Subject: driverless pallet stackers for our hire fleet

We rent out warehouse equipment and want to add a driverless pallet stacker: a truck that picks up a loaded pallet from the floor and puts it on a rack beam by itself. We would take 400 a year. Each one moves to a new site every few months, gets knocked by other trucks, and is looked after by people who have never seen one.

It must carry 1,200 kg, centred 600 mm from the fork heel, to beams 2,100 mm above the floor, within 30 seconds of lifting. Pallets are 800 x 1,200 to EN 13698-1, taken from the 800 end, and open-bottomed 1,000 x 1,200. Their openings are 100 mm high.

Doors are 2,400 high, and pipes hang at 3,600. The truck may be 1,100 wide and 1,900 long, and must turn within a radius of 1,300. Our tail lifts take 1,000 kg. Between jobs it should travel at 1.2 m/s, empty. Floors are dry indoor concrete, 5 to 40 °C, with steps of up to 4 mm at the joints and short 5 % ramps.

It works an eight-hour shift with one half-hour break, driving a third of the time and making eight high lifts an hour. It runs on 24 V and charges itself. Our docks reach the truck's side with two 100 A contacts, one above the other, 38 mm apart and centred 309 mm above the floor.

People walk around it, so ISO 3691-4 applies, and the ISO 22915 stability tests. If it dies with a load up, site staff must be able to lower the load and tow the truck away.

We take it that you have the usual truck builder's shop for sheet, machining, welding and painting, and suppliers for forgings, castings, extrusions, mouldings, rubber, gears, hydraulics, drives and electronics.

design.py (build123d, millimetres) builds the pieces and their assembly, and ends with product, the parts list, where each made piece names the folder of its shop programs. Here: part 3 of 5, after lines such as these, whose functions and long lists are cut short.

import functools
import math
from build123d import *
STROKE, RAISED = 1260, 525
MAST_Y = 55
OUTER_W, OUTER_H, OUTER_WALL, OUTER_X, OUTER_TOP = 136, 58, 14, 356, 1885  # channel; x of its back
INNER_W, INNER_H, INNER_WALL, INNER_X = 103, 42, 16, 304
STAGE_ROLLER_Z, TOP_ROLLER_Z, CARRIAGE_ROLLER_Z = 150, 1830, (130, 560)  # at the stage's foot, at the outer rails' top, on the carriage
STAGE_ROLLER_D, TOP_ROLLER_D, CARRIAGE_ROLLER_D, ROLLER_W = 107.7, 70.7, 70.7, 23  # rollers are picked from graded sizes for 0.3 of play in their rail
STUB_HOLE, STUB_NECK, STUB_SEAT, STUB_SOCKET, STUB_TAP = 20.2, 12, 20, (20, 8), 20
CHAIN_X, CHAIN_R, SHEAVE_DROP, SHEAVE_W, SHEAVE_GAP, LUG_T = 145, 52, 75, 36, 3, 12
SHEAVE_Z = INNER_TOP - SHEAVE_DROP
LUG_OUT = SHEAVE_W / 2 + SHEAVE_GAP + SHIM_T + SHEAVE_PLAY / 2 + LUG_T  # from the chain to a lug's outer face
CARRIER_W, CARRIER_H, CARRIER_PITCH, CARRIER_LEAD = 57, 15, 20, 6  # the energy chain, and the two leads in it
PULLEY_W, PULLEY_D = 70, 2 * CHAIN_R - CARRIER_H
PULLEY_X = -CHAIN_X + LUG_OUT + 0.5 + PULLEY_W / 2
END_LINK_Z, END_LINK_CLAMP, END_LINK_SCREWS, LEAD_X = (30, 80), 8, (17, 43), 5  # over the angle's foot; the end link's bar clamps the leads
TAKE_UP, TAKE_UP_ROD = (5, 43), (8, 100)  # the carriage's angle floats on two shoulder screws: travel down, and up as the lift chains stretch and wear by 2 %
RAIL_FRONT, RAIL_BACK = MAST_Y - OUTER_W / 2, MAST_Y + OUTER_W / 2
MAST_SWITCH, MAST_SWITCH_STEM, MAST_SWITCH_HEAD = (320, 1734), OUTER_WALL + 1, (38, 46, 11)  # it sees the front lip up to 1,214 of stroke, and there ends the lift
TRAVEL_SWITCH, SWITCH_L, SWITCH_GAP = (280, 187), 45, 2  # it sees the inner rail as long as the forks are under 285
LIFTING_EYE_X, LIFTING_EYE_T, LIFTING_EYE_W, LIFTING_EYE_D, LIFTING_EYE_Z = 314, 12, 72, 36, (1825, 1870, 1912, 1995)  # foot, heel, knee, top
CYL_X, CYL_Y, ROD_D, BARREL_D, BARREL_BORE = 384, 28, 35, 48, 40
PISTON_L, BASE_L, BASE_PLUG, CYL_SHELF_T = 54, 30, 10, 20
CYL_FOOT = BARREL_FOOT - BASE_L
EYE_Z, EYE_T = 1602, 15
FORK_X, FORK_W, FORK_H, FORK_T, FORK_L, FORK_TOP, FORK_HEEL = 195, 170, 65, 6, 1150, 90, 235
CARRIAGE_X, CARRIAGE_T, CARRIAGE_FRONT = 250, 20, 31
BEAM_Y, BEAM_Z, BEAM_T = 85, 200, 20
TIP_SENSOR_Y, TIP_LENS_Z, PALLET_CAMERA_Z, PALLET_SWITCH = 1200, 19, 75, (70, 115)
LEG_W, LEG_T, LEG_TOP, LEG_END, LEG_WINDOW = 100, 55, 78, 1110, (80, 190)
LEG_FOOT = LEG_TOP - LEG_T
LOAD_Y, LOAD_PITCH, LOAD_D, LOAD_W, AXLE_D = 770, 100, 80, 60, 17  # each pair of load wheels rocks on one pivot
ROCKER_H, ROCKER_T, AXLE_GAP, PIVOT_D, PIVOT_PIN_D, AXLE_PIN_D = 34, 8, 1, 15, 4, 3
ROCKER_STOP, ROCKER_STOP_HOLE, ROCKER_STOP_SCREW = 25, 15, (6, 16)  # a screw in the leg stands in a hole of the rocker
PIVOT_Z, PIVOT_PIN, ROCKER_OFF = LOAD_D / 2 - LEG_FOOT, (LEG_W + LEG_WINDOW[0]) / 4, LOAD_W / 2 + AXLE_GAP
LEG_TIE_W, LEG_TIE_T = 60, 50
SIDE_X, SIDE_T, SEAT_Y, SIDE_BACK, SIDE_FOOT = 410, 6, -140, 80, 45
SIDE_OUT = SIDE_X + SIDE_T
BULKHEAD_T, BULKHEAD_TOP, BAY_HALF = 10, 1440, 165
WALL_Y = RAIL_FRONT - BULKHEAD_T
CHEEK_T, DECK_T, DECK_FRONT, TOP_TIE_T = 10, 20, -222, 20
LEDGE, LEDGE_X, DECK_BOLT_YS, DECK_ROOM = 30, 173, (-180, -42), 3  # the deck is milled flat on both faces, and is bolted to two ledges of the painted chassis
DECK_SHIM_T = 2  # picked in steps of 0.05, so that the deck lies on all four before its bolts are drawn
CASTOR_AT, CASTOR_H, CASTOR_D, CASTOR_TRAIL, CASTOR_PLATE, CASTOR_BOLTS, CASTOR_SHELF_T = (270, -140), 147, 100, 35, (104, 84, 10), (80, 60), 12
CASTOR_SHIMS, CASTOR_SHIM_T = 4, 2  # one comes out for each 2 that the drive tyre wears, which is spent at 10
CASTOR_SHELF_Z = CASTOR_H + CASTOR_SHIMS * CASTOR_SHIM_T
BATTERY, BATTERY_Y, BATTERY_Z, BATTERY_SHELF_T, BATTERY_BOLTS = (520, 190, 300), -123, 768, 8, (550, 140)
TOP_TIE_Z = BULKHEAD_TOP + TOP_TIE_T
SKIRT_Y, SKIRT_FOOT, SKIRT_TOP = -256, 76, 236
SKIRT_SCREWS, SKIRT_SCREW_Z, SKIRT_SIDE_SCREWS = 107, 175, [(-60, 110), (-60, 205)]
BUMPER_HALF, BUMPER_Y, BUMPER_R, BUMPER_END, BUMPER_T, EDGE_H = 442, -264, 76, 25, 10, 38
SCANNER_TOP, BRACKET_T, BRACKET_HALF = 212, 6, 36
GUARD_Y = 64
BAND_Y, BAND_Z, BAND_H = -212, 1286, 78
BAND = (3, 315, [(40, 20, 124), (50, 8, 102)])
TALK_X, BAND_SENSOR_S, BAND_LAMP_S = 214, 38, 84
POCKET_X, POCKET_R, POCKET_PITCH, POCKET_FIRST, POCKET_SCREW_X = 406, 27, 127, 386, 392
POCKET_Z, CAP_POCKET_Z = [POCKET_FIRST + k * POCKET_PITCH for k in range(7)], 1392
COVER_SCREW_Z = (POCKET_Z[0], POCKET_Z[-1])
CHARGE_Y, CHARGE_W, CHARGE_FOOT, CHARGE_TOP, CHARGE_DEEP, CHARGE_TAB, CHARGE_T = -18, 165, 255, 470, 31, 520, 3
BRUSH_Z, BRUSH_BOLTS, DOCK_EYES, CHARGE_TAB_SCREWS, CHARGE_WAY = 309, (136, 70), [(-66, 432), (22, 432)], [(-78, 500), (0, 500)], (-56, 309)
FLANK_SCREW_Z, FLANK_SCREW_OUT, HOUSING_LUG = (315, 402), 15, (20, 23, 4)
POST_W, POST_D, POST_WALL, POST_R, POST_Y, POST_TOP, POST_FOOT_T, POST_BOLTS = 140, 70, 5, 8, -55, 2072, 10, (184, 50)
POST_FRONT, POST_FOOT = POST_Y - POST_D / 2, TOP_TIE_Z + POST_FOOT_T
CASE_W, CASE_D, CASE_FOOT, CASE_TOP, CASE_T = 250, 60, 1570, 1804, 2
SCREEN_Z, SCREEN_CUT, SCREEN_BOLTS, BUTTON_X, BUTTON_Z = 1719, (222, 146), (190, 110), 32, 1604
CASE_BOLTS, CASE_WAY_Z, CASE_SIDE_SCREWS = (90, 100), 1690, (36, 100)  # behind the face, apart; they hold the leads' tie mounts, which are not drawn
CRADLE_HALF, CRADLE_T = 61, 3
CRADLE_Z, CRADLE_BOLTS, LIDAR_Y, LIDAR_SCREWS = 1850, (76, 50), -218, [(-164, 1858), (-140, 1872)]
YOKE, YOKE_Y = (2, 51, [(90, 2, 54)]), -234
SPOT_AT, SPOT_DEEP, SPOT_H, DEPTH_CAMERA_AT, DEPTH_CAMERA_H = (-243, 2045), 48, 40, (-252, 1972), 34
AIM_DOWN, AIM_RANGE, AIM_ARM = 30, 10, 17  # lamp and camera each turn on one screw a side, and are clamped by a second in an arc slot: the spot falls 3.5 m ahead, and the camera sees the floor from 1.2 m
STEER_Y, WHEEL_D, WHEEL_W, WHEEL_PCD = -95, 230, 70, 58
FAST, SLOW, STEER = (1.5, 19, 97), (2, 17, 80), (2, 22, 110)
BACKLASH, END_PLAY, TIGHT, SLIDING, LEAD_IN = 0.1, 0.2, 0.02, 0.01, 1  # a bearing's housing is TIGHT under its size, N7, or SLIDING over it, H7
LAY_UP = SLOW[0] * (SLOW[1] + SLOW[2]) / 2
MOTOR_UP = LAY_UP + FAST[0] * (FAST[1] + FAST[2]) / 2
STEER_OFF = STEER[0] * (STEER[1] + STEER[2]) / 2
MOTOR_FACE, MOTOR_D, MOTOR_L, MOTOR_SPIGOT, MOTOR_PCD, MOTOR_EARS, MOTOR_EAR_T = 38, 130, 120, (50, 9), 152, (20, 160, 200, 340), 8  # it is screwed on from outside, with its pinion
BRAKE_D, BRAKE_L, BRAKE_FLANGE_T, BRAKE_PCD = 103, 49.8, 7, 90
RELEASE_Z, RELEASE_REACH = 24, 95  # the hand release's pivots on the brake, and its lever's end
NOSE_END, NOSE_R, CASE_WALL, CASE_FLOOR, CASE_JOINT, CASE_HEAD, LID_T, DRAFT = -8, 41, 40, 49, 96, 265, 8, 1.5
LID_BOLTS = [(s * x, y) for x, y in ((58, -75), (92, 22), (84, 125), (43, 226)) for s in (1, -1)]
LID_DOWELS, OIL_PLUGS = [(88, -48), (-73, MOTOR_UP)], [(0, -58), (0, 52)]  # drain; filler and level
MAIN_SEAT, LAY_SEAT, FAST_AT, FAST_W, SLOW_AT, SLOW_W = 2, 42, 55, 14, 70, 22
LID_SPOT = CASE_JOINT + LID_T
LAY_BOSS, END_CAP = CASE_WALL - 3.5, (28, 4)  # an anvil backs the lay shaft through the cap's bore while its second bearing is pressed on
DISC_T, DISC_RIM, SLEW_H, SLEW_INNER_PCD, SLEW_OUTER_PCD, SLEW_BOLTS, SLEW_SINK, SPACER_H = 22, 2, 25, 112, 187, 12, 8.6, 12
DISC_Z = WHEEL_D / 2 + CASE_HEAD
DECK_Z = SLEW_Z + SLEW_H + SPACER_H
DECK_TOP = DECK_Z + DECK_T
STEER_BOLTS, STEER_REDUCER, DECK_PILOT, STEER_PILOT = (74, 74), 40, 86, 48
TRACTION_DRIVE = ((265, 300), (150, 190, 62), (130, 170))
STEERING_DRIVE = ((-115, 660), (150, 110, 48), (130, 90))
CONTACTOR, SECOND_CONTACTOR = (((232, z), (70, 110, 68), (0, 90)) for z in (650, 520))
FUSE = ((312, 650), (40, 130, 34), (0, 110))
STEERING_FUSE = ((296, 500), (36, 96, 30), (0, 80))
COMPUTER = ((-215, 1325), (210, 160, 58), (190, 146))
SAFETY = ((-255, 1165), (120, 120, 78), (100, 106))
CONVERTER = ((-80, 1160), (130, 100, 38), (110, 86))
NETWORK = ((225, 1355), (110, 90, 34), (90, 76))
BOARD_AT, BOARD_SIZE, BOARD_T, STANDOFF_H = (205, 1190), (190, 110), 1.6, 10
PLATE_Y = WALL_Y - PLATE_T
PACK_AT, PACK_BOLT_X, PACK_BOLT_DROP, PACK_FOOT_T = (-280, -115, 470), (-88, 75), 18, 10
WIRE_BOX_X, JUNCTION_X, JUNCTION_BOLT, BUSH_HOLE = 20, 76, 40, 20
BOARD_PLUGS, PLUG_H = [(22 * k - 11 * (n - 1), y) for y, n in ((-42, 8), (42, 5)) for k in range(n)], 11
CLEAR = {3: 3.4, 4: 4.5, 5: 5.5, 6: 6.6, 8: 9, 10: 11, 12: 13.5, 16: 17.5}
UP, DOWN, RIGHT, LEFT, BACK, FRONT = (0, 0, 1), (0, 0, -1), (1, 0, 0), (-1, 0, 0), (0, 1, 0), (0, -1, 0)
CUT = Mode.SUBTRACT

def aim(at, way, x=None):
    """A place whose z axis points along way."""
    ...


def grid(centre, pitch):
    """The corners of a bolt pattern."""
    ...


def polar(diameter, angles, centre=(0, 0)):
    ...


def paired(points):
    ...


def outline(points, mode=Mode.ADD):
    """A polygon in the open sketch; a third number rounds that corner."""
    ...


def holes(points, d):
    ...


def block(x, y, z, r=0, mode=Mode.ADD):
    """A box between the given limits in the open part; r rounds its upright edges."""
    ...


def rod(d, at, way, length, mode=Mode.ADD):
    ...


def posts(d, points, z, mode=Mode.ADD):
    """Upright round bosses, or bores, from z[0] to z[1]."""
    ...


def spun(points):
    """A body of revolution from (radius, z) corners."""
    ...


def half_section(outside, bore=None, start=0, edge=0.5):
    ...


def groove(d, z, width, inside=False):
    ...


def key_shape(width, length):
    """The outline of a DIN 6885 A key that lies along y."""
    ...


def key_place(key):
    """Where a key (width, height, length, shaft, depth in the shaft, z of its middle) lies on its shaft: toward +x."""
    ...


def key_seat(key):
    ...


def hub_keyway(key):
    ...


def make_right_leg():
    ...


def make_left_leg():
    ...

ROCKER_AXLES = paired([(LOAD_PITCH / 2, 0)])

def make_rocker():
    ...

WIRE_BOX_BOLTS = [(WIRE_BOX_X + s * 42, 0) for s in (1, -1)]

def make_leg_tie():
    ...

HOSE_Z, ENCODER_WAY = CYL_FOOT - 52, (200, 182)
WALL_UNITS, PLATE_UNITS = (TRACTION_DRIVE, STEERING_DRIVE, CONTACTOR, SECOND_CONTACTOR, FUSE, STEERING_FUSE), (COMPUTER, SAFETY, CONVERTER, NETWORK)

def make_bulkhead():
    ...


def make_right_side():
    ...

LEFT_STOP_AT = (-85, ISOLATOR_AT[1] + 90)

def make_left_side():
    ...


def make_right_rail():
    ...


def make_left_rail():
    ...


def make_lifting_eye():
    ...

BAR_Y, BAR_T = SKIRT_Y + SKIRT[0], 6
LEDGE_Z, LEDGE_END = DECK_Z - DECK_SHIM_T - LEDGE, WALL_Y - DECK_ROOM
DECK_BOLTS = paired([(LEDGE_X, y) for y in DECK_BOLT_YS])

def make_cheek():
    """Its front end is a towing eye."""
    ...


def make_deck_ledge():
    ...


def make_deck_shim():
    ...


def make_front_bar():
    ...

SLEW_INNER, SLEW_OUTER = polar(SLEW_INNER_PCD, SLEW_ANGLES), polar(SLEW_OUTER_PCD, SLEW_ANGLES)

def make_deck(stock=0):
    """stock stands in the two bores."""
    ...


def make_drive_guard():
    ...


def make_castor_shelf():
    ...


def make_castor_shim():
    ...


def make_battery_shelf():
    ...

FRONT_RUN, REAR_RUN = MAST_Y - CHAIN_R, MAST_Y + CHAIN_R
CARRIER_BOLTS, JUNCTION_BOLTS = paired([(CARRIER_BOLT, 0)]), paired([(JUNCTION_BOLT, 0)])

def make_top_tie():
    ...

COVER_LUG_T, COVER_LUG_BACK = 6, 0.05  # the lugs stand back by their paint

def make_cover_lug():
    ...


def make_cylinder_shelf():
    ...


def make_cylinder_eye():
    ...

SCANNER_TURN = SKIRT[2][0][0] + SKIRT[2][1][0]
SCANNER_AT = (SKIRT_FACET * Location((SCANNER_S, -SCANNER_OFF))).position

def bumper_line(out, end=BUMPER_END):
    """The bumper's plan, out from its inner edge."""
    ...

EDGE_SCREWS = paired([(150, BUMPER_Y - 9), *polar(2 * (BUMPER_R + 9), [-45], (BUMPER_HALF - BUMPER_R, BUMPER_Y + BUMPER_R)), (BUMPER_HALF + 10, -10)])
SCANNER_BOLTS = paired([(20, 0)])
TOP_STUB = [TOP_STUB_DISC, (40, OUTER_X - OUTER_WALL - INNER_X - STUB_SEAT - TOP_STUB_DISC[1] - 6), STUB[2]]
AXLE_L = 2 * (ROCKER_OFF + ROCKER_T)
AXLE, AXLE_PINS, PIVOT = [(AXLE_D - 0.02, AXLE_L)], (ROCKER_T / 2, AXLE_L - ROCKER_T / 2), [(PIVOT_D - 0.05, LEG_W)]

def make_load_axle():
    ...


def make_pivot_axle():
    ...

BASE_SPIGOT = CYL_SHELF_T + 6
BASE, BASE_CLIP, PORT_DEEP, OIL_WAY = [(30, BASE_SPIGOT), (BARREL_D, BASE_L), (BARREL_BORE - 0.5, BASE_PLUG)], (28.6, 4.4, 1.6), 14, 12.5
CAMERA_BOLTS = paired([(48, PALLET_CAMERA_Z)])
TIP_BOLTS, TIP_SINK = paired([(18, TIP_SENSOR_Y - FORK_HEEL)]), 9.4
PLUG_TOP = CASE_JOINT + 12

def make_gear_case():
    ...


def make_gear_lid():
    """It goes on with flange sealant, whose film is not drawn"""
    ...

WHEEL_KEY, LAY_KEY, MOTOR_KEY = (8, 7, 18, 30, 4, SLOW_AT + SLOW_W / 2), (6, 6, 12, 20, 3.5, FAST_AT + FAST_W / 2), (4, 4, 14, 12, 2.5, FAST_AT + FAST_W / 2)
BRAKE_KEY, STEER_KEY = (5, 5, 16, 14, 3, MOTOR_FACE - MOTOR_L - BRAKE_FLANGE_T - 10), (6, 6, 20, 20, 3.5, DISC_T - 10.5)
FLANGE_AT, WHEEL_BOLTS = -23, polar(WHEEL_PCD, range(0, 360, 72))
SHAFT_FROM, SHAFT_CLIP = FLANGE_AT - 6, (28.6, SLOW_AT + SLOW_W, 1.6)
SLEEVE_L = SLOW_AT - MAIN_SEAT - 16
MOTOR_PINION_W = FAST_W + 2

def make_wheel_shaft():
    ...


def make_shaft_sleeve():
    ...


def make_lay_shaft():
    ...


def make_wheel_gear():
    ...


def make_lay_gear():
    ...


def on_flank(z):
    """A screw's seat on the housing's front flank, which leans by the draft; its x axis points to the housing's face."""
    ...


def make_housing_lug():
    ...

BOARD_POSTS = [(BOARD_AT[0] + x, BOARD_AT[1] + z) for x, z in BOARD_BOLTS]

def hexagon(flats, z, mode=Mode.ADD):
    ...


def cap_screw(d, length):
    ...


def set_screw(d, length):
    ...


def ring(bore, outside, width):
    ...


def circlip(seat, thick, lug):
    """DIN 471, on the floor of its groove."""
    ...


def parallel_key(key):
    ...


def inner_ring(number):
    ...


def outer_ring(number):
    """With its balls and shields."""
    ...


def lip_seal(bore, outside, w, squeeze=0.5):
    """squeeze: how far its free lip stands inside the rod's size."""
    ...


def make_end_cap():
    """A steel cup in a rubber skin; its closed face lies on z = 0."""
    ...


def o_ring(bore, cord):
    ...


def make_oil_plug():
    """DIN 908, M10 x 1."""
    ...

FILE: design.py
def mast_roller(d):
    """The outer ring with its rolling elements. Under the rated load a carriage roller's 21 of tread press the rail with 740 MPa."""
    with BuildPart() as roller:
        spun([(23.05, 0.3), (d / 2 - 1, 0.3), (d / 2, 1), (d / 2, ROLLER_W - 1), (d / 2 - 1, ROLLER_W), (23.05, ROLLER_W), (23.05, 12.05), (25.05, 12.05), (25.05, 4.95), (23.05, 4.95)])
    return roller.part


def tyre(d, core, width):
    with BuildPart() as part:
        Cylinder(d / 2, width)
        fillet(part.edges().filter_by(GeomType.CIRCLE), (d - core) / 5)
        Cylinder(core / 2, width, mode=CUT)
    return part.part


def make_load_core():
    with BuildPart() as core:
        revolve(half_section([(60, LOAD_W)], [(40 - TIGHT, 12), (33, LOAD_W - 24), (40 - TIGHT, 12)], -LOAD_W / 2), Axis.Z)
    return core.part


def make_wheel_core():
    half = WHEEL_W / 2
    with BuildPart() as core:
        spun([(20, -half), (95, -half), (95, half), (87, half), (84, FLANGE_AT + 6), (78, FLANGE_AT), (20, FLANGE_AT)])
        posts(CLEAR[8], WHEEL_BOLTS, (-half, FLANGE_AT), CUT)
    return core.part


# The wheel rides in a swing arm, whose upright crank presses a coil spring: 400 N at the wheel as it stands, and 15 N a mm.
# Its stop is 7 up: on a step of 5 the laden truck keeps 4.6 kN on its drive wheel, and a truck that leans is caught at 1.5 degrees
CASTOR_HUB, CASTOR_PIVOT = (0, -CASTOR_TRAIL, CASTOR_D / 2 - CASTOR_H), (0, 30, CASTOR_D / 2 - CASTOR_H)
CASTOR_TRAVEL, CASTOR_SPRING_AT, CASTOR_SPRING_L = (7, -5), (0, CASTOR_PIVOT[1] - 4, CASTOR_PIVOT[2] + 50), 46  # up and down
CASTOR_ARM = CASTOR_PIVOT[1] - CASTOR_HUB[1]
CASTOR_SWING = [round(-math.degrees(math.asin(rise / CASTOR_ARM)), 1) for rise in CASTOR_TRAVEL]


def make_castor_plate():
    w, deep, t = CASTOR_PLATE
    with BuildPart() as plate:
        block((-w / 2, w / 2), (-deep / 2, deep / 2), (-t, 0), 8)
        spun([(0, -t), (34, -t), (34, -15), (12, -15), (12, -20), (18, -20), (18, -24), (0, -24)])
        posts(CLEAR[8], grid((0, 0), CASTOR_BOLTS), (-t, 0), CUT)
    return plate.part


def make_castor_fork():
    """The swivel crown, two side plates whose slots bound the axle's travel, and the spring's seat."""
    (_, y, z), seat = CASTOR_HUB, CASTOR_SPRING_AT[1] + CASTOR_SPRING_L
    with BuildPart() as fork:
        with BuildSketch(Plane.YZ):
            outline([(seat + 5, -24.05), (y - 4, -24.05), (y - 22, z - 22, 15), (CASTOR_PIVOT[1] + 12, z - 22, 10), (seat + 5, -66)])
            SlotArc(Edge.make_three_point_arc(*polar(2 * CASTOR_ARM, [180 + a for a in (CASTOR_SWING[0] + 0.2, 0, CASTOR_SWING[1] - 0.2)], CASTOR_PIVOT[1:])), 15.5, mode=CUT)
            holes([CASTOR_PIVOT[1:]], 12.1)
        extrude(amount=31, both=True)
        block((-26.1, 26.1), (-100, seat), (-CASTOR_H, -29), mode=CUT)
        block((-26.1, 26.1), (0, 100), (-CASTOR_H, -66), mode=CUT)
        spun([(12.05, -15.05), (33, -15.05), (33, -29), (0, -29), (0, -24.05), (18.05, -24.05), (18.05, -19.95), (12.05, -19.95)])
    return fork.part


def make_castor_arm():
    (_, y, z), (_, pad, high) = CASTOR_HUB, CASTOR_SPRING_AT
    with BuildPart() as arm:
        with BuildSketch(Plane.YZ):
            outline([(y - 14, z - 14, 13), (pad + 17, z - 14, 12), (pad + 17, z + 12), (pad, high - 16), (pad, high + 15), (pad - 8, high + 15), (y - 14, z + 14, 13)])
        extrude(amount=26, both=True)
        block((-21, 21), (-100, pad - 5), (-CASTOR_H, 0), mode=CUT)
        block((-21, 21), (0, 100), (-CASTOR_H, high - 16), mode=CUT)
        for d, at in ((15, CASTOR_HUB), (12, CASTOR_PIVOT)):
            rod(d, Vector(at) - (31, 0, 0), RIGHT, 62)
        rod(20, CASTOR_SPRING_AT, BACK, 8)
    return arm.part


def make_castor_wheel():
    with BuildPart() as wheel:
        Cylinder(CASTOR_D / 2, 41.8)
        fillet(wheel.edges().filter_by(GeomType.CIRCLE), 5)
        Cylinder(7.55, 42, mode=CUT)
    return wheel.part


MOTOR_TAIL = MOTOR_FACE - MOTOR_L
BRAKE_SCREWS = polar(BRAKE_PCD, (270, 30, 150))
MOTOR_CLIP = (11.5, FAST_AT + MOTOR_PINION_W - 1, 1.1)
MOTOR_GROOVE, MOTOR_SEAL_AT = (46.8, MOTOR_FACE + 4, 2.7), MOTOR_FACE + MOTOR_SPIGOT[1] - 7
MOTOR_GLANDS = [(-20, y) for y in (-16, 0, 16)] + [(15, 0)]


def make_motor_housing():
    """The finned frame with both end shields and their bearings."""
    with BuildPart() as housing:
        rod(MOTOR_D, (0, 0, MOTOR_TAIL), UP, MOTOR_L)
        for k in range(5):
            groove(MOTOR_D - 8, MOTOR_TAIL + 14 + 7 * k, 3.5)
        rod(MOTOR_SPIGOT[0] - 0.05, (0, 0, MOTOR_FACE), UP, MOTOR_SPIGOT[1])
        groove(*MOTOR_GROOVE)
        for angle in MOTOR_EARS:
            extrude(Location((0, 0, MOTOR_FACE), (0, 0, angle - 90)) * Location((0, MOTOR_PCD / 2 - 8)) * key_shape(16, 32), MOTOR_EAR_T, dir=DOWN)
        for z, x in MOTOR_GLANDS:
            rod(13, (x, MOTOR_D / 2 - 5, z), BACK, 13)
        rod(114, (0, 0, MOTOR_TAIL + 14), UP, MOTOR_L - 30, CUT)
        rod(15.1, (0, 0, MOTOR_TAIL), UP, MOTOR_L + 5, CUT)
        rod(26, (0, 0, MOTOR_SEAL_AT), UP, 7, CUT)
        posts(CLEAR[6], polar(MOTOR_PCD, MOTOR_EARS), (MOTOR_FACE - MOTOR_EAR_T, MOTOR_FACE), CUT)
        posts(5, BRAKE_SCREWS, (MOTOR_TAIL, MOTOR_TAIL + 13), CUT)
    return housing.part


def make_motor_rotor():
    end, tail = MOTOR_CLIP[1] + 4, MOTOR_TAIL - BRAKE_FLANGE_T - 22
    with BuildPart() as rotor:
        spun([(0, tail), (7, tail), (7, MOTOR_TAIL), (7.5, MOTOR_TAIL), (7.5, MOTOR_TAIL + 14.05), (11, MOTOR_TAIL + 14.05), (11, MOTOR_TAIL + 36), (34, MOTOR_TAIL + 36), (34, MOTOR_FACE - 26),
              (11, MOTOR_FACE - 26), (11, MOTOR_FACE - 16.05), (7.5, MOTOR_FACE - 16.05), (7.5, FAST_AT - 1), (6, FAST_AT - 1), (6, end), (0, end)])
        groove(*MOTOR_CLIP)
        key_seat(MOTOR_KEY)
        key_seat(BRAKE_KEY)
    return rotor.part


def make_brake_flange():
    """The steel counter face that the lined rotor rubs on."""
    with BuildPart() as flange:
        revolve(half_section([(BRAKE_D, BRAKE_FLANGE_T)], [(31, BRAKE_FLANGE_T)]), Axis.Z)
        posts(5.3, BRAKE_SCREWS, (0, BRAKE_FLANGE_T), CUT)
    return flange.part


def make_brake_body():
    face = BRAKE_FLANGE_T + 7.2
    with BuildPart() as body:
        revolve(half_section([(BRAKE_D, BRAKE_L - face)], [(31, BRAKE_L - face)], face, 1), Axis.Z)
        groove(96, face + 5.8, 0.6)
        posts(9, BRAKE_SCREWS, (BRAKE_FLANGE_T, face + 1))
        posts(5.3, BRAKE_SCREWS, (0, BRAKE_L), CUT)
        add(make_brake_release(), mode=CUT)
    return body.part


def make_brake_release():
    """The yoke that draws the armature off by hand; its lever points at the cover."""
    r = BRAKE_D / 2 + 2
    with BuildPart() as release:
        with BuildSketch(Plane.XY.offset(RELEASE_Z - 6)):
            Circle(r + 3)
            Circle(r, mode=CUT)
            Rectangle(2 * r + 8, 2 * r + 8, align=(Align.MAX, Align.CENTER), mode=CUT)
        extrude(amount=12)
        for s in (1, -1):
            rod(12, (0, s * r, RELEASE_Z), (0, s, 0), 3)
            rod(6, (0, s * r, RELEASE_Z), (0, -s, 0), 5)
        rod(8, (r + 1, 0, RELEASE_Z), RIGHT, RELEASE_REACH - r - 1)
        rod(14, (RELEASE_REACH, 0, RELEASE_Z), LEFT, 24)
    return release.part


def make_brake_rotor():
    with BuildPart() as rotor:
        spun([(r, BRAKE_FLANGE_T + z) for r, z in ((7, 0.1), (39.5, 0.1), (39.5, 7.1), (15, 7.1), (15, 20), (7, 20))])
        hub_keyway(BRAKE_KEY)
    return rotor.part


def make_slew_outer():
    with BuildPart() as outer:
        spun([(73.8, 0), (105, 0), (105, SLEW_H), (73.8, SLEW_H), (73.8, 19.5), (80.8, 12.5), (73.8, 5.5)])
        posts(9, SLEW_OUTER, (0, SLEW_H), CUT)
        posts(14, SLEW_OUTER, (SLEW_H - SLEW_SINK, SLEW_H), CUT)
    return outer.part


def make_slew_inner():
    """With the crossed rollers."""
    with BuildPart() as inner:
        spun([(45, 0), (73.7, 0), (73.7, 5.55), (80.7, 12.5), (73.7, 19.45), (73.7, SLEW_H), (45, SLEW_H)])
        posts(8, SLEW_INNER, (0, SLEW_H), CUT)
    return inner.part


STEER_DROP = DECK_TOP - DISC_Z  # from the steering motor's flange to the pinion's lower face
STEER_KNOB, STEER_KNOB_Z = (50, 10), 202  # diameter and height; its foot over the motor's flange


def make_steering_motor():
    with BuildPart() as motor:
        block((-44, 44), (-44, 44), (0, 10), 6)
        rod(STEER_PILOT - 0.03, (0, 0, 0), DOWN, STEER_DROP - DISC_T - 5)
        rod(68, (0, 0, 10), UP, 76)
        block((-30, 30), (-30, 30), (86, 200), 6)
        for z in (150, 182):
            rod(16, (-30, 0, z), LEFT, 8)
        posts(CLEAR[6], grid((0, 0), STEER_BOLTS), (0, 10), CUT)
        rod(26.1, (0, 0, 5), DOWN, STEER_DROP + 5, CUT)
        rod(56.1, (0, 0, 5), UP, 65.1, CUT)
        rod(12.1, (0, 0, 70), UP, 131, CUT)
        rod(36.6, (0, 0, 99.95), UP, 70.1, CUT)
    return motor.part


def make_steering_rotor():
    with BuildPart() as rotor:
        spun([(0, 70.5), (6, 70.5), (6, 100), (18, 100), (18, 170), (6, 170), (6, STEER_KNOB_Z + STEER_KNOB[1]), (0, STEER_KNOB_Z + STEER_KNOB[1])])
    return rotor.part


def make_steering_knob():
    """On the rotor's rear end; it turns the drive wheel by hand."""
    with BuildPart() as knob:
        with BuildSketch():
            Circle(STEER_KNOB[0] / 2)
            holes(polar(STEER_KNOB[0] + 8, range(0, 360, 45)), 12)
            holes([(0, 0)], 12)
        extrude(amount=STEER_KNOB[1])
    return knob.part


def make_steering_output():
    """The reducer's planet carrier and shaft."""
    with BuildPart() as output:
        spun([(0, 0.5), (9.5, 0.5), (10, 1), (10, DISC_T), (13, DISC_T), (13, STEER_DROP + 5.05), (28, STEER_DROP + 5.05), (28, STEER_DROP + 70), (0, STEER_DROP + 70)])
        key_seat(STEER_KEY)
        rod(6, (0, 0, 0), UP, 18, CUT)
    return output.part


ANCHOR_TOP = 78


def make_chain_anchor():
    with BuildPart() as anchor:
        rod(16, (0, 0, -45), UP, 85)
        block((-14, 14), (-10, 10), (40, ANCHOR_TOP), 3)
        rod(5, (-16, 0, ANCHOR_TOP - 10), RIGHT, 32)
    return anchor.part


def make_end_link():
    """The energy chain's end bracket, as it stands on its angle; the bar at its foot grips the leads' jackets."""
    half, back, (foot, top) = CARRIER_W / 2, -CARRIER_H / 2, END_LINK_Z
    with BuildPart() as link:
        block((-half, half), (back, -back), END_LINK_Z)
        block((4 - half, half - 4), (back + 3, -back), (foot + END_LINK_CLAMP, top - 6), mode=CUT)
        posts(CARRIER_LEAD, paired([(LEAD_X, 0)]), END_LINK_Z, CUT)
        for x, z in paired([END_LINK_SCREWS]):
            rod(CLEAR[4], (x, back, z), BACK, 3, CUT)
    return link.part


def make_shoulder_screw():
    """ISO 7379; its shoulder stands on z = 0."""
    d, length = TAKE_UP_ROD
    with BuildPart() as screw:
        spun([(0, -11), (2.5, -11), (3, -10.5), (3, -2.4), (2.3, -2.4), (2.3, 0), (d / 2, 0), (d / 2, length), (6.5, length), (6.5, length + 5), (6, length + 5.5), (0, length + 5.5)])
        hexagon(4, (length + 2.2, length + 5.5), CUT)
    return screw.part


# ---------------------------------------------------------------- bought units: oil

LOWERING_AT, LOWERING_SEAT = (34, -55, 26), 10  # the needle's thread reaches so far into the block


def make_pack_block():
    """Pump, check valve, relief valve, filter, the proportional lowering valve, and beside it one that opens by hand."""
    wall = WALL_Y - PACK_AT[1]
    with BuildPart() as part:
        block((-55, 55), (-55, wall), (-40, 40), 4)
        block((PACK_BOLT_X[0] - 15, PACK_BOLT_X[1] + 15), (wall - PACK_FOOT_T, wall), (-36, 30))
        rod(90, (0, 0, -40), DOWN, 70)  # the pump, in the tank
        rod(70, (0, 0, 40), DOWN, 10, CUT)
        rod(34, (55, -20, 15), RIGHT, 22)  # the lowering valve's coil
        rod(22, (-55, -20, 15), LEFT, 20)  # relief valve
        rod(20, (0, -55, 0), FRONT, 40)  # outlet tee
        rod(18, (-26, -84, 0), RIGHT, 52)
        rod(18, LOWERING_AT, FRONT, 8)
        add(make_lowering_knob(), mode=CUT)
        for x in PACK_BOLT_X:
            rod(CLEAR[10], (x, wall, -PACK_BOLT_DROP), FRONT, PACK_FOOT_T, CUT)
    return part.part


def make_lowering_knob():
    """A needle valve from the cylinders to the tank: screwed out, it lets the load down without power."""
    with BuildPart() as knob:
        rod(8, Vector(LOWERING_AT) + (0, LOWERING_SEAT, 0), FRONT, LOWERING_SEAT + 44)
        with BuildSketch(Plane(aim(Vector(LOWERING_AT) - (0, 44, 0), FRONT))):
            Circle(14)
            holes(polar(32, range(0, 360, 60)), 9)
        extrude(amount=12)
    return knob.part


def make_pack_tank():
    with BuildPart() as tank:
        block((-78, 78), (-80, 78), (-285, -40), 22)
        fillet(tank.edges().group_by(Axis.Z)[0], 10)
        rod(26, (-50, -68, -40), UP, 14)  # filler and breather
        rod(90, (0, 0, -40), DOWN, 70, CUT)
    return tank.part


PACK_STUDS = [(16, 170), (-16, 135), (0, 200)]  # plus, minus, the starting relay's coil


def make_pack_motor():
    with BuildPart() as motor:
        revolve(half_section([(70, 10), (108, 16), (114, 180), (104, 30)], start=30, edge=2), Axis.Z)
        for x, z in PACK_STUDS:
            rod(16, (x, -45, z), FRONT, 20)
    return motor.part


ELBOW_DROP = CYL_FOOT - BASE_SPIGOT - HOSE_Z


def make_burst_valve():
    with BuildPart() as valve:
        rod(14, (0, 0, 0), DOWN, PORT_DEEP - 3)
        hexagon(22, (0, 12))
        rod(20, (0, 0, 12), UP, ELBOW_DROP - 1)
        rod(17, (0, 0, ELBOW_DROP), BACK, 30)
        rod(7, (0, 0, -PORT_DEEP), UP, PORT_DEEP + ELBOW_DROP + 5, CUT)
        rod(6, (0, 0, ELBOW_DROP), BACK, 30, CUT)
    return valve.part


# ---------------------------------------------------------------- bought units: electrics and sensors

SOCKETS = {TRACTION_DRIVE: (4, 4), STEERING_DRIVE: (4, 3), CONTACTOR: (2, 2), SECOND_CONTACTOR: (2, 2), FUSE: (1, 4), STEERING_FUSE: (1, 2),
           COMPUTER: (6, 3), SAFETY: (4, 4), CONVERTER: (3, 2), NETWORK: (3, 2)}  # columns, rows
SOCKET_H = 6


def socket_at(unit, k):
    """The k-th socket on a unit's face, counted from its upper left."""
    (w, h, _), (columns, rows) = unit[1], SOCKETS[unit]
    return ((k % columns + 0.5) / columns - 0.5) * (w - 8), (0.5 - (k // columns + 0.5) / rows) * (h - 40)


def wall_unit(unit):
    """A controller or switchgear case on its base plate."""
    _, (w, h, deep), pitch = unit
    screw, base = (6, 4) if unit in WALL_UNITS else (4, 3)
    with BuildPart() as case:
        block((-w / 2, w / 2), (-h / 2, h / 2), (0, base), 4)
        block((-w / 2 + 2, w / 2 - 2), (-h / 2 + 18, h / 2 - 18), (base, deep), 5)
        posts(15, [socket_at(unit, k) for k in range(math.prod(SOCKETS[unit]))], (deep, deep + SOCKET_H))
        posts(CLEAR[screw], grid((0, 0), pitch), (0, base), CUT)
    return case.part


BATTERY_PLUGS = [(1, 35, 255), (1, 58, 205), (1, 35, 150), (1, 35, 95), (-1, 35, 255), (1, -15, 255)]  # end, y, z: plus, minus, two for charging, CAN, the logic's minus
BATTERY_FOOT_T = 4


def make_battery():
    w, deep, h = BATTERY
    with BuildPart() as battery:
        block((-w / 2, w / 2), (-deep / 2, deep / 2), (0, h - 25), 8)
        block((-w / 2 - 2, w / 2 + 2), (-deep / 2 - 2, deep / 2 + 2), (h - 25, h), 10)
        block((-w / 2 - 28, w / 2 + 28), (-deep / 2 + 8, deep / 2 - 8), (0, BATTERY_FOOT_T), 8)
        for s, y, z in BATTERY_PLUGS:
            rod(22, (s * w / 2, y, z), (s, 0, 0), 8)
        posts(CLEAR[8], grid((0, 0), BATTERY_BOLTS), (0, BATTERY_FOOT_T), CUT)
    return battery.part


def make_isolator():
    with BuildPart() as switch:
        block((-50, 50), (-50, 50), (0, 5), 6)
        rod(56, (0, 0, 0), DOWN, 28)
        block((-16, 16), (-20, 20), (-54, -28), 3)
        for y in (11, -11):
            rod(12, (-16, y, -42), LEFT, 6)
        rod(30, (0, 0, 5), UP, 7)
        posts(CLEAR[5], grid((0, 0), (80, 80)), (0, 5), CUT)
        add(make_isolator_knob(), mode=CUT)
    return switch.part


def make_isolator_knob():
    with BuildPart() as knob:
        with BuildSketch(Plane.XY.offset(12)):
            Circle(42)
            holes(polar(98, range(0, 360, 45)), 22)
        extrude(amount=14)
        spun([(0, 26), (33, 26), (28, 30), (0, 31)])
        block((-5, 5), (-5, 5), (-14, 12))
        block((-9, 9), (-9, 9), (-20, -14))  # the contact bridge
    return knob.part


BRUSH_T, BRUSH_SEAT = 15, 8
BRUSH_STRIPS = [Location((0, y, BRUSH_T)) for y in (19, -19)]


def make_brush_block():
    with BuildPart() as part:
        block((-CHARGE_W / 2, CHARGE_W / 2), (-47, 47), (0, BRUSH_T), 4)
        add([place * make_brush_strip() for place in BRUSH_STRIPS], mode=CUT)
        posts(CLEAR[6], grid((0, 0), BRUSH_BOLTS), (0, BRUSH_T), CUT)
        posts(11.5, grid((0, 0), BRUSH_BOLTS), (BRUSH_SEAT, BRUSH_T), CUT)
    return part.part


def make_brush_strip():
    with BuildPart() as strip:
        block((-60, 60), (-13, 13), (-4, 2), 3)
        block((-62, 62), (-15, 15), (-7, -4), 3)
    return strip.part


def make_dock_eye():
    with BuildPart() as eye:
        block((-12.9, 12.9), (-7.9, 7.9), (-3, -1), 2)
        block((-16, 16), (-11, 11), (-12, -3), 2)
    return eye.part


def panel_head(profile, barrel=16):
    """A fitting for a 22.3 hole: (radius, z) of its head, and its threaded barrel."""
    with BuildPart() as head:
        spun([(0, -barrel), (11, -barrel), (11, 0), *profile])
    return head.part


def make_contact_block():
    with BuildPart() as contacts:
        rod(29, (0, 0, 0), UP, 8)
        block((-15, 15), (-15, 15), (8, 36), 2)
        rod(22, (0, 0, 0), UP, 16, CUT)
    return contacts.part


def make_side_lamp():
    with BuildPart() as lamp:
        block((-30, 30), (-22, 22), (0, 9), 8)
        fillet(lamp.edges().group_by(Axis.Z)[-1], 4)
        rod(12, (0, 0, 0), DOWN, 12)
    return lamp.part


def make_mast_switch():
    with BuildPart() as switch:
        w, h, deep = MAST_SWITCH_HEAD
        block((-w / 2, w / 2), (-h / 2, h / 2), (0, deep), 10)
        chamfer(switch.edges().group_by(Axis.Z)[-1], 1.5)
        rod(12, (0, 0, 0), DOWN, MAST_SWITCH_STEM)
    return switch.part


def make_scanner():
    """It hangs from z = 0."""
    with BuildPart() as scanner:
        block((-30, 30), (-30, 30), (-50, 0), 9)
        spun([(0, -50), (26, -50), (23, -80), (0, -80)])
        posts(4, SCANNER_BOLTS, (-9, 0), CUT)
    return scanner.part


def make_scanner_display():
    with BuildPart() as display:
        block((-19, 19), (-31, -30), (-44, -14))
    return display.part


def make_edge_rail():
    with BuildPart() as rail:
        with BuildSketch():
            outline(bumper_line(16))
            outline(bumper_line(0, 100), CUT)
        extrude(amount=-EDGE_H + 6)
        posts(5, EDGE_SCREWS, (-10, 0), CUT)
    return rail.part


def make_edge_rubber():
    """A foot 6 higher than the rail, and a round switching lip that stands out from it."""
    with BuildPart() as edge:
        for out, top, high, radius in ((24, 0, EDGE_H, 4), (32, -14, 20, 7.5)):
            with BuildSketch(Plane.XY.offset(top)):
                outline(bumper_line(out, 100))
            tier = extrude(amount=-high, mode=Mode.PRIVATE)
            add(tier.fillet(radius, tier.edges().filter_by(lambda e: e.bounding_box().size.Z < 1 and e.center().Y < 99)))
        with BuildSketch():
            outline(bumper_line(16, 100))
            with Locations((0, BUMPER_END)):
                Rectangle(1000, 200, align=(Align.CENTER, Align.MIN))
        extrude(amount=-EDGE_H, mode=CUT)
    return edge.part


def make_screen():
    """A 10.1 inch touch panel; z = 0 on the case's face."""
    with BuildPart() as screen:
        block((-122, 122), (-82, 82), (0, 6), 5)
        block((-108, 108), (-68, 68), (5, 6), mode=CUT)
        block((-110, 110), (-72, 72), (-36, 0), 3)
        posts(12, grid((0, 0), SCREEN_BOLTS), (CASE_T - CASE_D, -36))
        posts(4, grid((0, 0), SCREEN_BOLTS), (CASE_T - CASE_D, CASE_T - CASE_D + 10), CUT)
    return screen.part


def make_screen_glass():
    with BuildPart() as glass:
        block((-106.5, 106.5), (-66.5, 66.5), (5, 6))
    return glass.part


def make_lidar():
    """Its finned base is uppermost."""
    half = CRADLE_HALF - CRADLE_T
    with BuildPart() as lidar:
        rod(108, (0, 0, 0), UP, 40)
        for k in range(4):
            groove(88, 5 + 9 * k, 4.5)
        block((-half, half), (38, 92), (0, 34), 3)
        for (y, z), s in ((p, s) for p in LIDAR_SCREWS for s in (1, -1)):
            rod(5, (s * half, y - LIDAR_Y, z - CRADLE_Z), (-s, 0, 0), 11, CUT)
    return lidar.part


def make_lidar_window():
    with BuildPart() as window:
        rod(78, (0, 0, 0), DOWN, 42)
        fillet(window.edges().sort_by(Axis.Z)[0], 8)
    return window.part


AIM_SCREWS = grid((0, AIM_ARM / 2), (2, AIM_ARM))  # side, and y behind the pivot


def make_spot_lamp():
    """It shines along -y; the origin is on its pivot."""
    half, face = POST_W / 2, -SPOT_DEEP / 2
    with BuildPart() as lamp:
        block((-half, half), (face, -face), (-SPOT_H / 2, SPOT_H / 2), 2)
        for x in (-38, 38):
            block((x - 22, x + 22), (face, face + 3), (5 - SPOT_H / 2, SPOT_H / 2 - 5), mode=CUT)
        for s, y in AIM_SCREWS:
            rod(5, (s * half, y, 0), (-s, 0, 0), 11, CUT)
    return lamp.part


DEPTH_CAMERA_ENDS = (-30, 26)


def make_depth_camera():
    """It looks along -y; the origin is on its pivot."""
    half, face = YOKE[1] - YOKE[0], DEPTH_CAMERA_ENDS[0]
    with BuildPart() as camera:
        block((-half, half), DEPTH_CAMERA_ENDS, (-DEPTH_CAMERA_H / 2, DEPTH_CAMERA_H / 2))
        fillet(camera.edges().filter_by(Axis.Y), 8)
        for x in (-30, 0, 30):
            rod(26, (x, face, 0), FRONT, 8)
            rod(18, (x, face - 8, 0), BACK, 2, CUT)
        for s, y in AIM_SCREWS:
            rod(4, (s * half, y, 0), (-s, 0, 0), 9, CUT)
    return camera.part


def make_top_camera():
    with BuildPart() as camera:
        block((-14, 14), (-56, 56), (0, 3), 4)
        block((-42, 42), (-40, 40), (0, 22), 8)
        chamfer(camera.edges().group_by(Axis.Z)[-1], 4)
        rod(30, (0, -10, 22), UP, 6)
        posts(CLEAR[4], grid((0, 0), (0, 96)), (0, 3), CUT)
    return camera.part


def make_aerial():
    with BuildPart() as aerial:
        rod(12, (0, 0, 0), DOWN, 9)
        rod(18, (0, 0, 0), UP, 22)
        rod(12, (0, 0, 14), RIGHT, 122)
    return aerial.part


def make_junction_box():
    with BuildPart() as box:
        block((-46, 46), (-14, 14), (0, 3), 3)
        block((-32, 32), (-14, 14), (3, 42), 3)
        posts(CLEAR[5], JUNCTION_BOLTS, (0, 3), CUT)
    return box.part


def make_wire_encoder():
    with BuildPart() as encoder:
        block((-50, 50), (-22, 22), (0, 3), 4)
        block((-33, 33), (-22, 22), (3, 66), 5)
        rod(12, (0, 10, 66), UP, 10)
        posts(CLEAR[5], [(x - WIRE_BOX_X, y) for x, y in WIRE_BOX_BOLTS], (0, 3), CUT)
    return encoder.part


def make_pallet_camera():
    with BuildPart() as camera:
        block((-56, 56), (-18, 18), (0, 3), 4)
        block((-40, 40), (-18, 18), (3, 36), 5)
        posts(CLEAR[5], [(x, 0) for x, _ in CAMERA_BOLTS], (0, 3), CUT)
    return camera.part


def make_tip_sensor():
    with BuildPart() as sensor:
        block((-26, 26), (-14, 24), (0, 30), 3)
        rod(14, (0, 24, TIP_LENS_Z), BACK, 3)
        posts(4, [(x, 0) for x, _ in TIP_BOLTS], (0, 13), CUT)
    return sensor.part


def make_speaker():
    with BuildPart() as speaker:
        spun([(0, 5), (28, 1), (28, 0), (33, 0), (33, 3), (20, 14), (20, 24), (0, 24)])
    return speaker.part


# ---------------------------------------------------------------- places

PLACES = {}


def put(name, piece, *places):
    """The copies of one piece."""
    PLACES[name] = places
    return [place * piece for place in places]


def every(*names):
    return [f"{name}-{k + 1}" for name in names for k in range(len(PLACES[name]))]


def side(x, y=0, z=0):
    """A flat piece drawn in (y, z), rising toward +x."""
    return aim((x, y, z), RIGHT)


def front(y, x=0, z=0):
    """A flat piece drawn in (x, z), rising toward the cover."""
    return aim((x, y, z), FRONT)


def level(z, x=0, y=0):
    return Location((x, y, z))


def both_levels(z, t, x=0, y=0):
    """A level plate on the right, and turned over on the left."""
    return level(z, x, y), aim((-x, y, z + t), DOWN, LEFT)


def outward(x, points):
    """Places on both sides of the truck at (y, z), pointing away from its middle."""
    return [aim((s * x, y, z), (s, 0, 0)) for y, z in points for s in (1, -1)]


def on_axle(up, along=0, x=BACK):
    """On an axle of the drive unit, up from the wheel's."""
    return aim((along, STEER_Y, WHEEL_D / 2 + up), RIGHT, x)


def on_case(points, along, way=RIGHT):
    return [aim((along, STEER_Y + x, WHEEL_D / 2 + y), way) for x, y in points]


def on_steering(points, z, way=UP):
    return [aim((x, STEER_Y + y, z), way) for x, y in points]


def shifted(places, z):
    return [place * Location((0, 0, z)) for place in places]


def reversed_(places):
    return [place * Rotation(180, 0, 0) for place in places]


def on_band(s, depth=0):
    """On the band's two slanting faces, s along them, pointing outward."""
    a = math.radians(BAND[2][0][0])
    return shifted([aim((k * (BAND[1] + s * math.cos(a)), BAND_Y + s * math.sin(a), BAND_Z), (k * math.sin(a), -math.cos(a), 0), UP) for k in (1, -1)], -depth)


def socket(unit, k, lane):
    """A cable's end on a unit, and the point straight out from it at y = lane."""
    (x, z), (u, v) = unit[0], socket_at(unit, k)
    return [(x + u, (WALL_Y if unit in WALL_UNITS else PLATE_Y) - unit[1][2] - SOCKET_H, z + v), (x + u, lane, z + v)]


def board_plug(k, lane=-85):
    x, z = BOARD_AT[0] + BOARD_PLUGS[k][0], BOARD_AT[1] + BOARD_PLUGS[k][1]
    return [(x, PLATE_Y - STANDOFF_H - BOARD_T - PLUG_H, z), (x, lane, z)]


def lead(at, way, length):
    """A cable's end, and a point straight out from it."""
    return [tuple(at), tuple(Vector(at) + Vector(way).normalized() * length)]


def riser(x, *heights, y=-108):
    """Beside the battery, through a notch in its shelf."""
    return [(x, y, z) for z in heights]

def cable(d, start, *way, finish="black rubber"):
    """A cable from the points start through corners to the points at the end, which count from their far end too. A word changes the body."""
    body, corners = "frame", []
    for item in [*start, *way[:-1], *way[-1][::-1]]:
        if isinstance(item, str):
            body = item
        else:
            corners.append((body, Vector(item)))
    legs = [b[1] - a[1] for a, b in zip(corners, corners[1:])]
    free = [leg.length * (0.98 if k in (0, len(legs) - 1) else 0.49) for k, leg in enumerate(legs)]
    through = [(*corners[0], legs[0])]
    for k, (body, at) in enumerate(corners[1:-1]):
        turn = math.tan(math.radians(legs[k].get_angle(legs[k + 1])) / 2)
        cut = min(4.5 * d * turn, free[k], free[k + 1])
        through += [(body, at - legs[k].normalized() * cut, legs[k]), (body, at + legs[k + 1].normalized() * cut, legs[k + 1])] if turn > 0.02 else [(body, at, legs[k])]
    through.append((*corners[-1], legs[-1]))
    return {"d": d, "finish": finish, "through": [[body, list(at), list(way.normalized())] for body, at, way in through]}


def round_the_sheave(x, angle):
    """A point of the stage on the chains' way, and the way there; the angle counts from the front run."""
    return ["stage", [x, MAST_Y - CHAIN_R * math.cos(angle), SHEAVE_Z + RAISED + CHAIN_R * math.sin(angle)], [0, math.sin(angle), math.cos(angle)]]


def over_the_top(d, x, start, end, finish, body="carriage"):
    """From the frame over a sheave of the stage down to the carriage."""
    arc = [round_the_sheave(x, k * math.pi / 4) for k in range(5)]
    return {"d": d, "finish": finish, "through": [["frame", [x, FRONT_RUN, start], UP], *arc, [body, [x, REAR_RUN, end], DOWN]]}


def in_one(*runs):
    """These runs as one cable."""
    return runs[0] | {"through": [point for run in runs for point in run["through"]]}


if __name__ == "__main__":
    stage, lift = RAISED, 2 * RAISED
    rails = lambda x, z: (aim((x, MAST_Y, z), UP, BACK), aim((-x, MAST_Y, z), UP, FRONT))
    cylinders = lambda z, way=UP: [aim((s * CYL_X, CYL_Y, z), way) for s in (1, -1)]
    stage_stubs, carriage_stubs = outward(INNER_X, [(MAST_Y, STAGE_ROLLER_Z + stage)]), outward(CARRIAGE_X, [(MAST_Y, z + lift) for z in CARRIAGE_ROLLER_Z])
    top_stubs = [aim((s * (OUTER_X - OUTER_WALL), MAST_Y, TOP_ROLLER_Z), (-s, 0, 0), BACK) for s in (1, -1)]
    stage_seats, carriage_seats, top_seats = shifted(stage_stubs, STUB_NECK), shifted(carriage_stubs, STUB_NECK), shifted(top_stubs, TOP_STUB[0][1] + TOP_STUB[1][1])
    pad_seats = shifted(stage_seats + carriage_seats + top_seats, STUB_SEAT - STUB_SOCKET[1])
    sheaves = [aim((s * CHAIN_X, MAST_Y, SHEAVE_Z + stage), (-s, 0, 0)) for s in (1, -1)]
    sheave_bearings = [p for s in sheaves for p in (*shifted([s], -SHEAVE_W / 2), *shifted([s], SHEAVE_W / 2 - 15))]
    pins = [sheaves[0] * level(-LUG_OUT - 4), reversed_(sheaves)[1] * level(-LUG_OUT - PULLEY_W - 5)]
    bogies = outward(FORK_X, [(LOAD_Y, LOAD_D / 2)])
    load_wheels = [bogie * Location(at) for at in ROCKER_AXLES for bogie in bogies]
    rockers = shifted(bogies, -ROCKER_OFF - ROCKER_T) + shifted(bogies, ROCKER_OFF)
    across = lambda places, length: [p * Rotation(0, 0, 90) for p in shifted(places, -length / 2)]
    load_bearings = [p for w in load_wheels for p in (*shifted([w], -LOAD_W / 2), *shifted([w], LOAD_W / 2 - 12))]
    castors = [level(CASTOR_H, x, y) for x, y in paired([CASTOR_AT])]
    drive_bearings = {6206: [on_axle(0, MAIN_SEAT)], 6204: [on_axle(0, CASE_JOINT)], 6202: [on_axle(LAY_UP, LAY_SEAT), on_axle(LAY_UP, CASE_JOINT)]}
    pinion = level(DISC_Z, STEER_OFF, STEER_Y) * Rotation(0, 0, 180 / STEER[1])
    brake = aim((MOTOR_TAIL, STEER_Y, WHEEL_D / 2 + MOTOR_UP), LEFT, FRONT)
    forks = [aim((s * FORK_X, FORK_HEEL, FORK_TOP + lift), DOWN, LEFT) for s in (1, -1)]
    beam_top = BEAM_Z + BEAM_T + lift
    anchors = [level(TOP_TIE_Z, s * CHAIN_X, FRONT_RUN) for s in (1, -1)] + [level(beam_top, s * CHAIN_X, REAR_RUN) for s in (1, -1)]
    junction = level(beam_top, JUNCTION_X, REAR_RUN)
    carrier_ends = [level(TOP_TIE_Z, PULLEY_X, FRONT_RUN) * Rotation(0, 0, 180), level(beam_top + TAKE_UP[0], PULLEY_X, REAR_RUN)]
    take_up_rods = [level(beam_top, PULLEY_X + x, REAR_RUN) for x, _ in CARRIER_BOLTS]
    scanners = [level(SCANNER_TOP, s * SCANNER_AT.X, SCANNER_AT.Y) * Rotation(0, 0, s * SCANNER_TURN) for s in (1, -1)]
    spot, depth_camera = (Location((0, *at), (AIM_DOWN, 0, 0)) for at in (SPOT_AT, DEPTH_CAMERA_AT))
    aiming_screws = lambda x, pivot: outward(x, [pivot, *polar(2 * AIM_ARM, [AIM_DOWN], pivot)])
    edge, pack = level(SKIRT_FOOT - BUMPER_T), Location(PACK_AT)
    case_face, brush = POST_FRONT - CASE_D, side(SIDE_OUT + CHARGE_DEEP, CHARGE_Y, BRUSH_Z)
    stops = [front(case_face, BUTTON_X, BUTTON_Z), aim((-SIDE_OUT, *LEFT_STOP_AT), LEFT)]
    start_button, talk = front(case_face, -BUTTON_X, BUTTON_Z), front(BAND_Y, TALK_X, BAND_Z)
    band_fittings = [talk, *on_band(BAND_SENSOR_S), *on_band(BAND_LAMP_S)]
    board_posts = [front(PLATE_Y, *p) for p in BOARD_POSTS]
    wire_box = level(LEG_TOP, WIRE_BOX_X, RAIL_BACK - LEG_TIE_W / 2)
    clips = lambda points: [aim((*p, DECK_TOP), UP, BACK) for p in points]
    flank_seats = [side(SIDE_OUT) * on_flank(z) for z in FLANK_SCREW_Z]
    case_sides = outward(CASE_W / 2, grid((case_face + CASE_SIDE_SCREWS[0], SCREEN_Z), (0, CASE_SIDE_SCREWS[1])))
    travel_switch, pallet_switch = front(MAST_Y - INNER_W / 2 - SWITCH_GAP, *TRAVEL_SWITCH), front(FORK_HEEL, PALLET_SWITCH[0], PALLET_SWITCH[1] + lift)
    cover_seats = paired([(POCKET_SCREW_X, z) for z in (*COVER_SCREW_Z, CAP_POCKET_Z)])

    assembly = Compound(children=[
        *put("Bulkhead", make_bulkhead(), front(RAIL_FRONT)),  # Bulkhead
        *put("Right leg", make_right_leg(), level(LEG_FOOT)),  # Right leg
        *put("Left leg", make_left_leg(), level(LEG_FOOT)),  # Left leg
        *put("Leg tie", make_leg_tie(), level(LEG_TOP, 0, RAIL_BACK - LEG_TIE_W / 2)),  # Leg tie
        *put("Right rail", make_right_rail(), rails(OUTER_X, LEG_TOP)[0]),  # Right rail
        *put("Left rail", make_left_rail(), rails(OUTER_X, LEG_TOP)[1]),  # Left rail
        *put("Right side plate", make_right_side(), side(SIDE_X)),  # Right side plate
        *put("Left side plate", make_left_side(), side(-SIDE_OUT)),  # Left side plate
        *put("Cheek", make_cheek(), side(BAY_HALF), side(-BAY_HALF - CHEEK_T)),  # Cheek
        *put("Front bar", make_front_bar(), front(BAR_Y + BAR_T, 0, SKIRT_SCREW_Z)),  # Front bar
        *put("Deck ledge", make_deck_ledge(), level(LEDGE_Z, LEDGE_X), level(LEDGE_Z, -LEDGE_X)),  # Deck ledge
        *put("Deck shim", make_deck_shim(), *(level(DECK_Z - DECK_SHIM_T, *p) for p in DECK_BOLTS)),  # Deck shim
        *put("Deck", make_deck(), level(DECK_Z, 0, STEER_Y)),  # Deck
        *put("Deck bolt", cap_screw(12, 45), *(level(DECK_TOP, *p) for p in DECK_BOLTS)),  # Deck bolt
        *put("Drive guard", make_drive_guard(), front(GUARD_Y, 0, LEG_TOP)),  # Drive guard
        *put("Castor shelf", make_castor_shelf(), *both_levels(CASTOR_SHELF_Z, CASTOR_SHELF_T)),  # Castor shelf
        *put("Battery shelf", make_battery_shelf(), level(BATTERY_Z - BATTERY_SHELF_T)),  # Battery shelf
        *put("Top tie", make_top_tie(), level(BULKHEAD_TOP)),  # Top tie
        *put("Cover lug", make_cover_lug(), *(aim((x, SEAT_Y + COVER_LUG_BACK + COVER_LUG_T, z), FRONT, (math.copysign(1, x), 0, 0)) for x, z in cover_seats)),  # Cover lug
        *put("Cylinder shelf", make_cylinder_shelf(), *both_levels(CYL_FOOT - CYL_SHELF_T, CYL_SHELF_T)),  # Cylinder shelf
        *put("Cylinder eye", make_cylinder_eye(), *both_levels(EYE_Z, EYE_T, CYL_X, CYL_Y)),  # Cylinder eye
        *put("Lifting eye", make_lifting_eye(), side(LIFTING_EYE_X), side(-LIFTING_EYE_X - LIFTING_EYE_T)),  # Lifting eye
        *put("Housing lug", make_housing_lug(), *shifted(flank_seats, -CHARGE_T - HOUSING_LUG[2])),  # Housing lug

        *put("Load wheel core", make_load_core(), *load_wheels),  # Load wheel core
        *put("Load wheel tyre", tyre(LOAD_D, 60, LOAD_W), *load_wheels),  # Load wheel tyre
        *put("Load bearing inner", inner_ring(6203), *load_bearings),  # Load bearing inner
        *put("Load bearing outer", outer_ring(6203), *load_bearings),  # Load bearing outer
        *put("Axle spacer", ring(AXLE_D + 0.1, 24, AXLE_GAP), *shifted(load_wheels, -ROCKER_OFF), *shifted(load_wheels, LOAD_W / 2)),  # Axle spacer
        *put("Load axle", make_load_axle(), *across(load_wheels, AXLE_L)),  # Load axle
        *put("Rocker", make_rocker(), *rockers),  # Rocker
        *put("Rocker bush", ring(PIVOT_D, AXLE_D, ROCKER_T), *rockers),  # Rocker bush
        *put("Axle pin", ring(1.8, AXLE_PIN_D, 30), *(level(LOAD_D / 2 - 15, *tuple(p.position)[:2]) for z in AXLE_PINS for p in shifted(load_wheels, z - AXLE_L / 2))),  # Axle pin
        *put("Pivot axle", make_pivot_axle(), *across(bogies, LEG_W)),  # Pivot axle
        *put("Pivot pin", ring(2.4, PIVOT_PIN_D, 40), *(level(LEG_FOOT + 1, s * (FORK_X + PIVOT_PIN), LOAD_Y) for s in (1, -1))),  # Pivot pin
        *put("Rocker stop", set_screw(*ROCKER_STOP_SCREW), *reversed_(outward(FORK_X - LEG_W / 2, [(LOAD_Y + ROCKER_STOP, LOAD_D / 2)]))),  # Rocker stop
        *put("Castor shim", make_castor_shim(), *(c * level(k * CASTOR_SHIM_T) for k in range(CASTOR_SHIMS) for c in castors)),  # Castor shim
        *put("Castor plate", make_castor_plate(), *castors),  # Castor plate
        *put("Castor fork", make_castor_fork(), *castors),  # Castor fork
        *put("Castor arm", make_castor_arm(), *castors),  # Castor arm
        *put("Castor spring", ring(22, 30, CASTOR_SPRING_L), *(c * aim(CASTOR_SPRING_AT, BACK) for c in castors)),  # Castor spring
        *put("Castor wheel", make_castor_wheel(), *(c * aim(CASTOR_HUB, RIGHT) for c in castors)),  # Castor wheel
        *put("Castor screw", cap_screw(8, 30), *(aim((*p, CASTOR_H - CASTOR_PLATE[2]), DOWN) for p in paired(grid(CASTOR_AT, CASTOR_BOLTS)))),  # Castor screw

        *put("Gear case", make_gear_case(), on_axle(0)),  # Gear case
        *put("Gear lid", make_gear_lid(), on_axle(0)),  # Gear lid
        *put("Lid dowel", ring(0, 6, 18), *on_case(LID_DOWELS, CASE_JOINT - 10)),  # Lid dowel
        *put("Lid screw", cap_screw(6, 20), *on_case(LID_BOLTS, LID_SPOT)),  # Lid screw
        *put("Plug ring", ring(10.2, 14, 1), *on_case(OIL_PLUGS, PLUG_TOP)),  # Plug ring
        *put("Oil plug", make_oil_plug(), *on_case(OIL_PLUGS, PLUG_TOP + 1)),  # Oil plug
        *put("Main bearing inner", inner_ring(6206), *drive_bearings[6206]),  # Main bearing inner
        *put("Main bearing outer", outer_ring(6206), *drive_bearings[6206]),  # Main bearing outer
        *put("Tail bearing inner", inner_ring(6204), *drive_bearings[6204]),  # Tail bearing inner
        *put("Tail bearing outer", outer_ring(6204), *drive_bearings[6204]),  # Tail bearing outer
        *put("Lay bearing inner", inner_ring(6202), *drive_bearings[6202]),  # Lay bearing inner
        *put("Lay bearing outer", outer_ring(6202), *drive_bearings[6202]),  # Lay bearing outer
        *put("Wheel seal", lip_seal(35, 52, 7), on_axle(0, NOSE_END + 1)),  # Wheel seal
        *put("End cap", make_end_cap(), on_axle(LAY_UP, LAY_SEAT - 1 - END_CAP[1])),  # End cap
        *put("Motor seal", lip_seal(15, 26, 7), on_axle(MOTOR_UP, MOTOR_SEAL_AT)),  # Motor seal
        *put("Wheel shaft", make_wheel_shaft(), on_axle(0, 0, UP)),  # Wheel shaft
        *put("Shaft sleeve", make_shaft_sleeve(), on_axle(0, SLOW_AT - SLEEVE_L)),  # Shaft sleeve
        *put("Wheel key", parallel_key(WHEEL_KEY), on_axle(0, 0, UP) * key_place(WHEEL_KEY)),  # Wheel key
        *put("Wheel gear", make_wheel_gear(), on_axle(0, SLOW_AT, UP)),  # Wheel gear
        *put("Wheel circlip", circlip(SHAFT_CLIP[0], 1.5, 5), on_axle(0, SHAFT_CLIP[1] + 0.05)),  # Wheel circlip
        *put("Wheel core", make_wheel_core(), on_axle(0, 0, UP)),  # Wheel core
        *put("Drive tyre", tyre(WHEEL_D, 190, WHEEL_W), on_axle(0)),  # Drive tyre
        *put("Wheel screw", cap_screw(8, 22), *(on_axle(0, 0, UP) * aim((*p, -WHEEL_W / 2), DOWN) for p in WHEEL_BOLTS)),  # Wheel screw
        *put("Lay shaft", make_lay_shaft(), on_axle(LAY_UP, 0, UP)),  # Lay shaft
        *put("Lay key", parallel_key(LAY_KEY), on_axle(LAY_UP, 0, UP) * key_place(LAY_KEY)),  # Lay key
        *put("Lay gear", make_lay_gear(), on_axle(LAY_UP, FAST_AT, UP)),  # Lay gear
        *put("Traction motor", make_motor_housing(), on_axle(MOTOR_UP)),  # Traction motor
        *put("Traction stator", ring(69, 114, MOTOR_L - 54), on_axle(MOTOR_UP, MOTOR_TAIL + 32)),  # Traction stator
        *put("Traction encoder", ring(22.6, 52, 10), on_axle(MOTOR_UP, MOTOR_TAIL + 14)),  # Traction encoder
        *put("Traction rotor", make_motor_rotor(), on_axle(MOTOR_UP, 0, UP)),  # Traction rotor
        *put("Motor O-ring", o_ring(46, 2), on_axle(MOTOR_UP, MOTOR_GROOVE[1] + MOTOR_GROOVE[2] / 2)),  # Motor O-ring
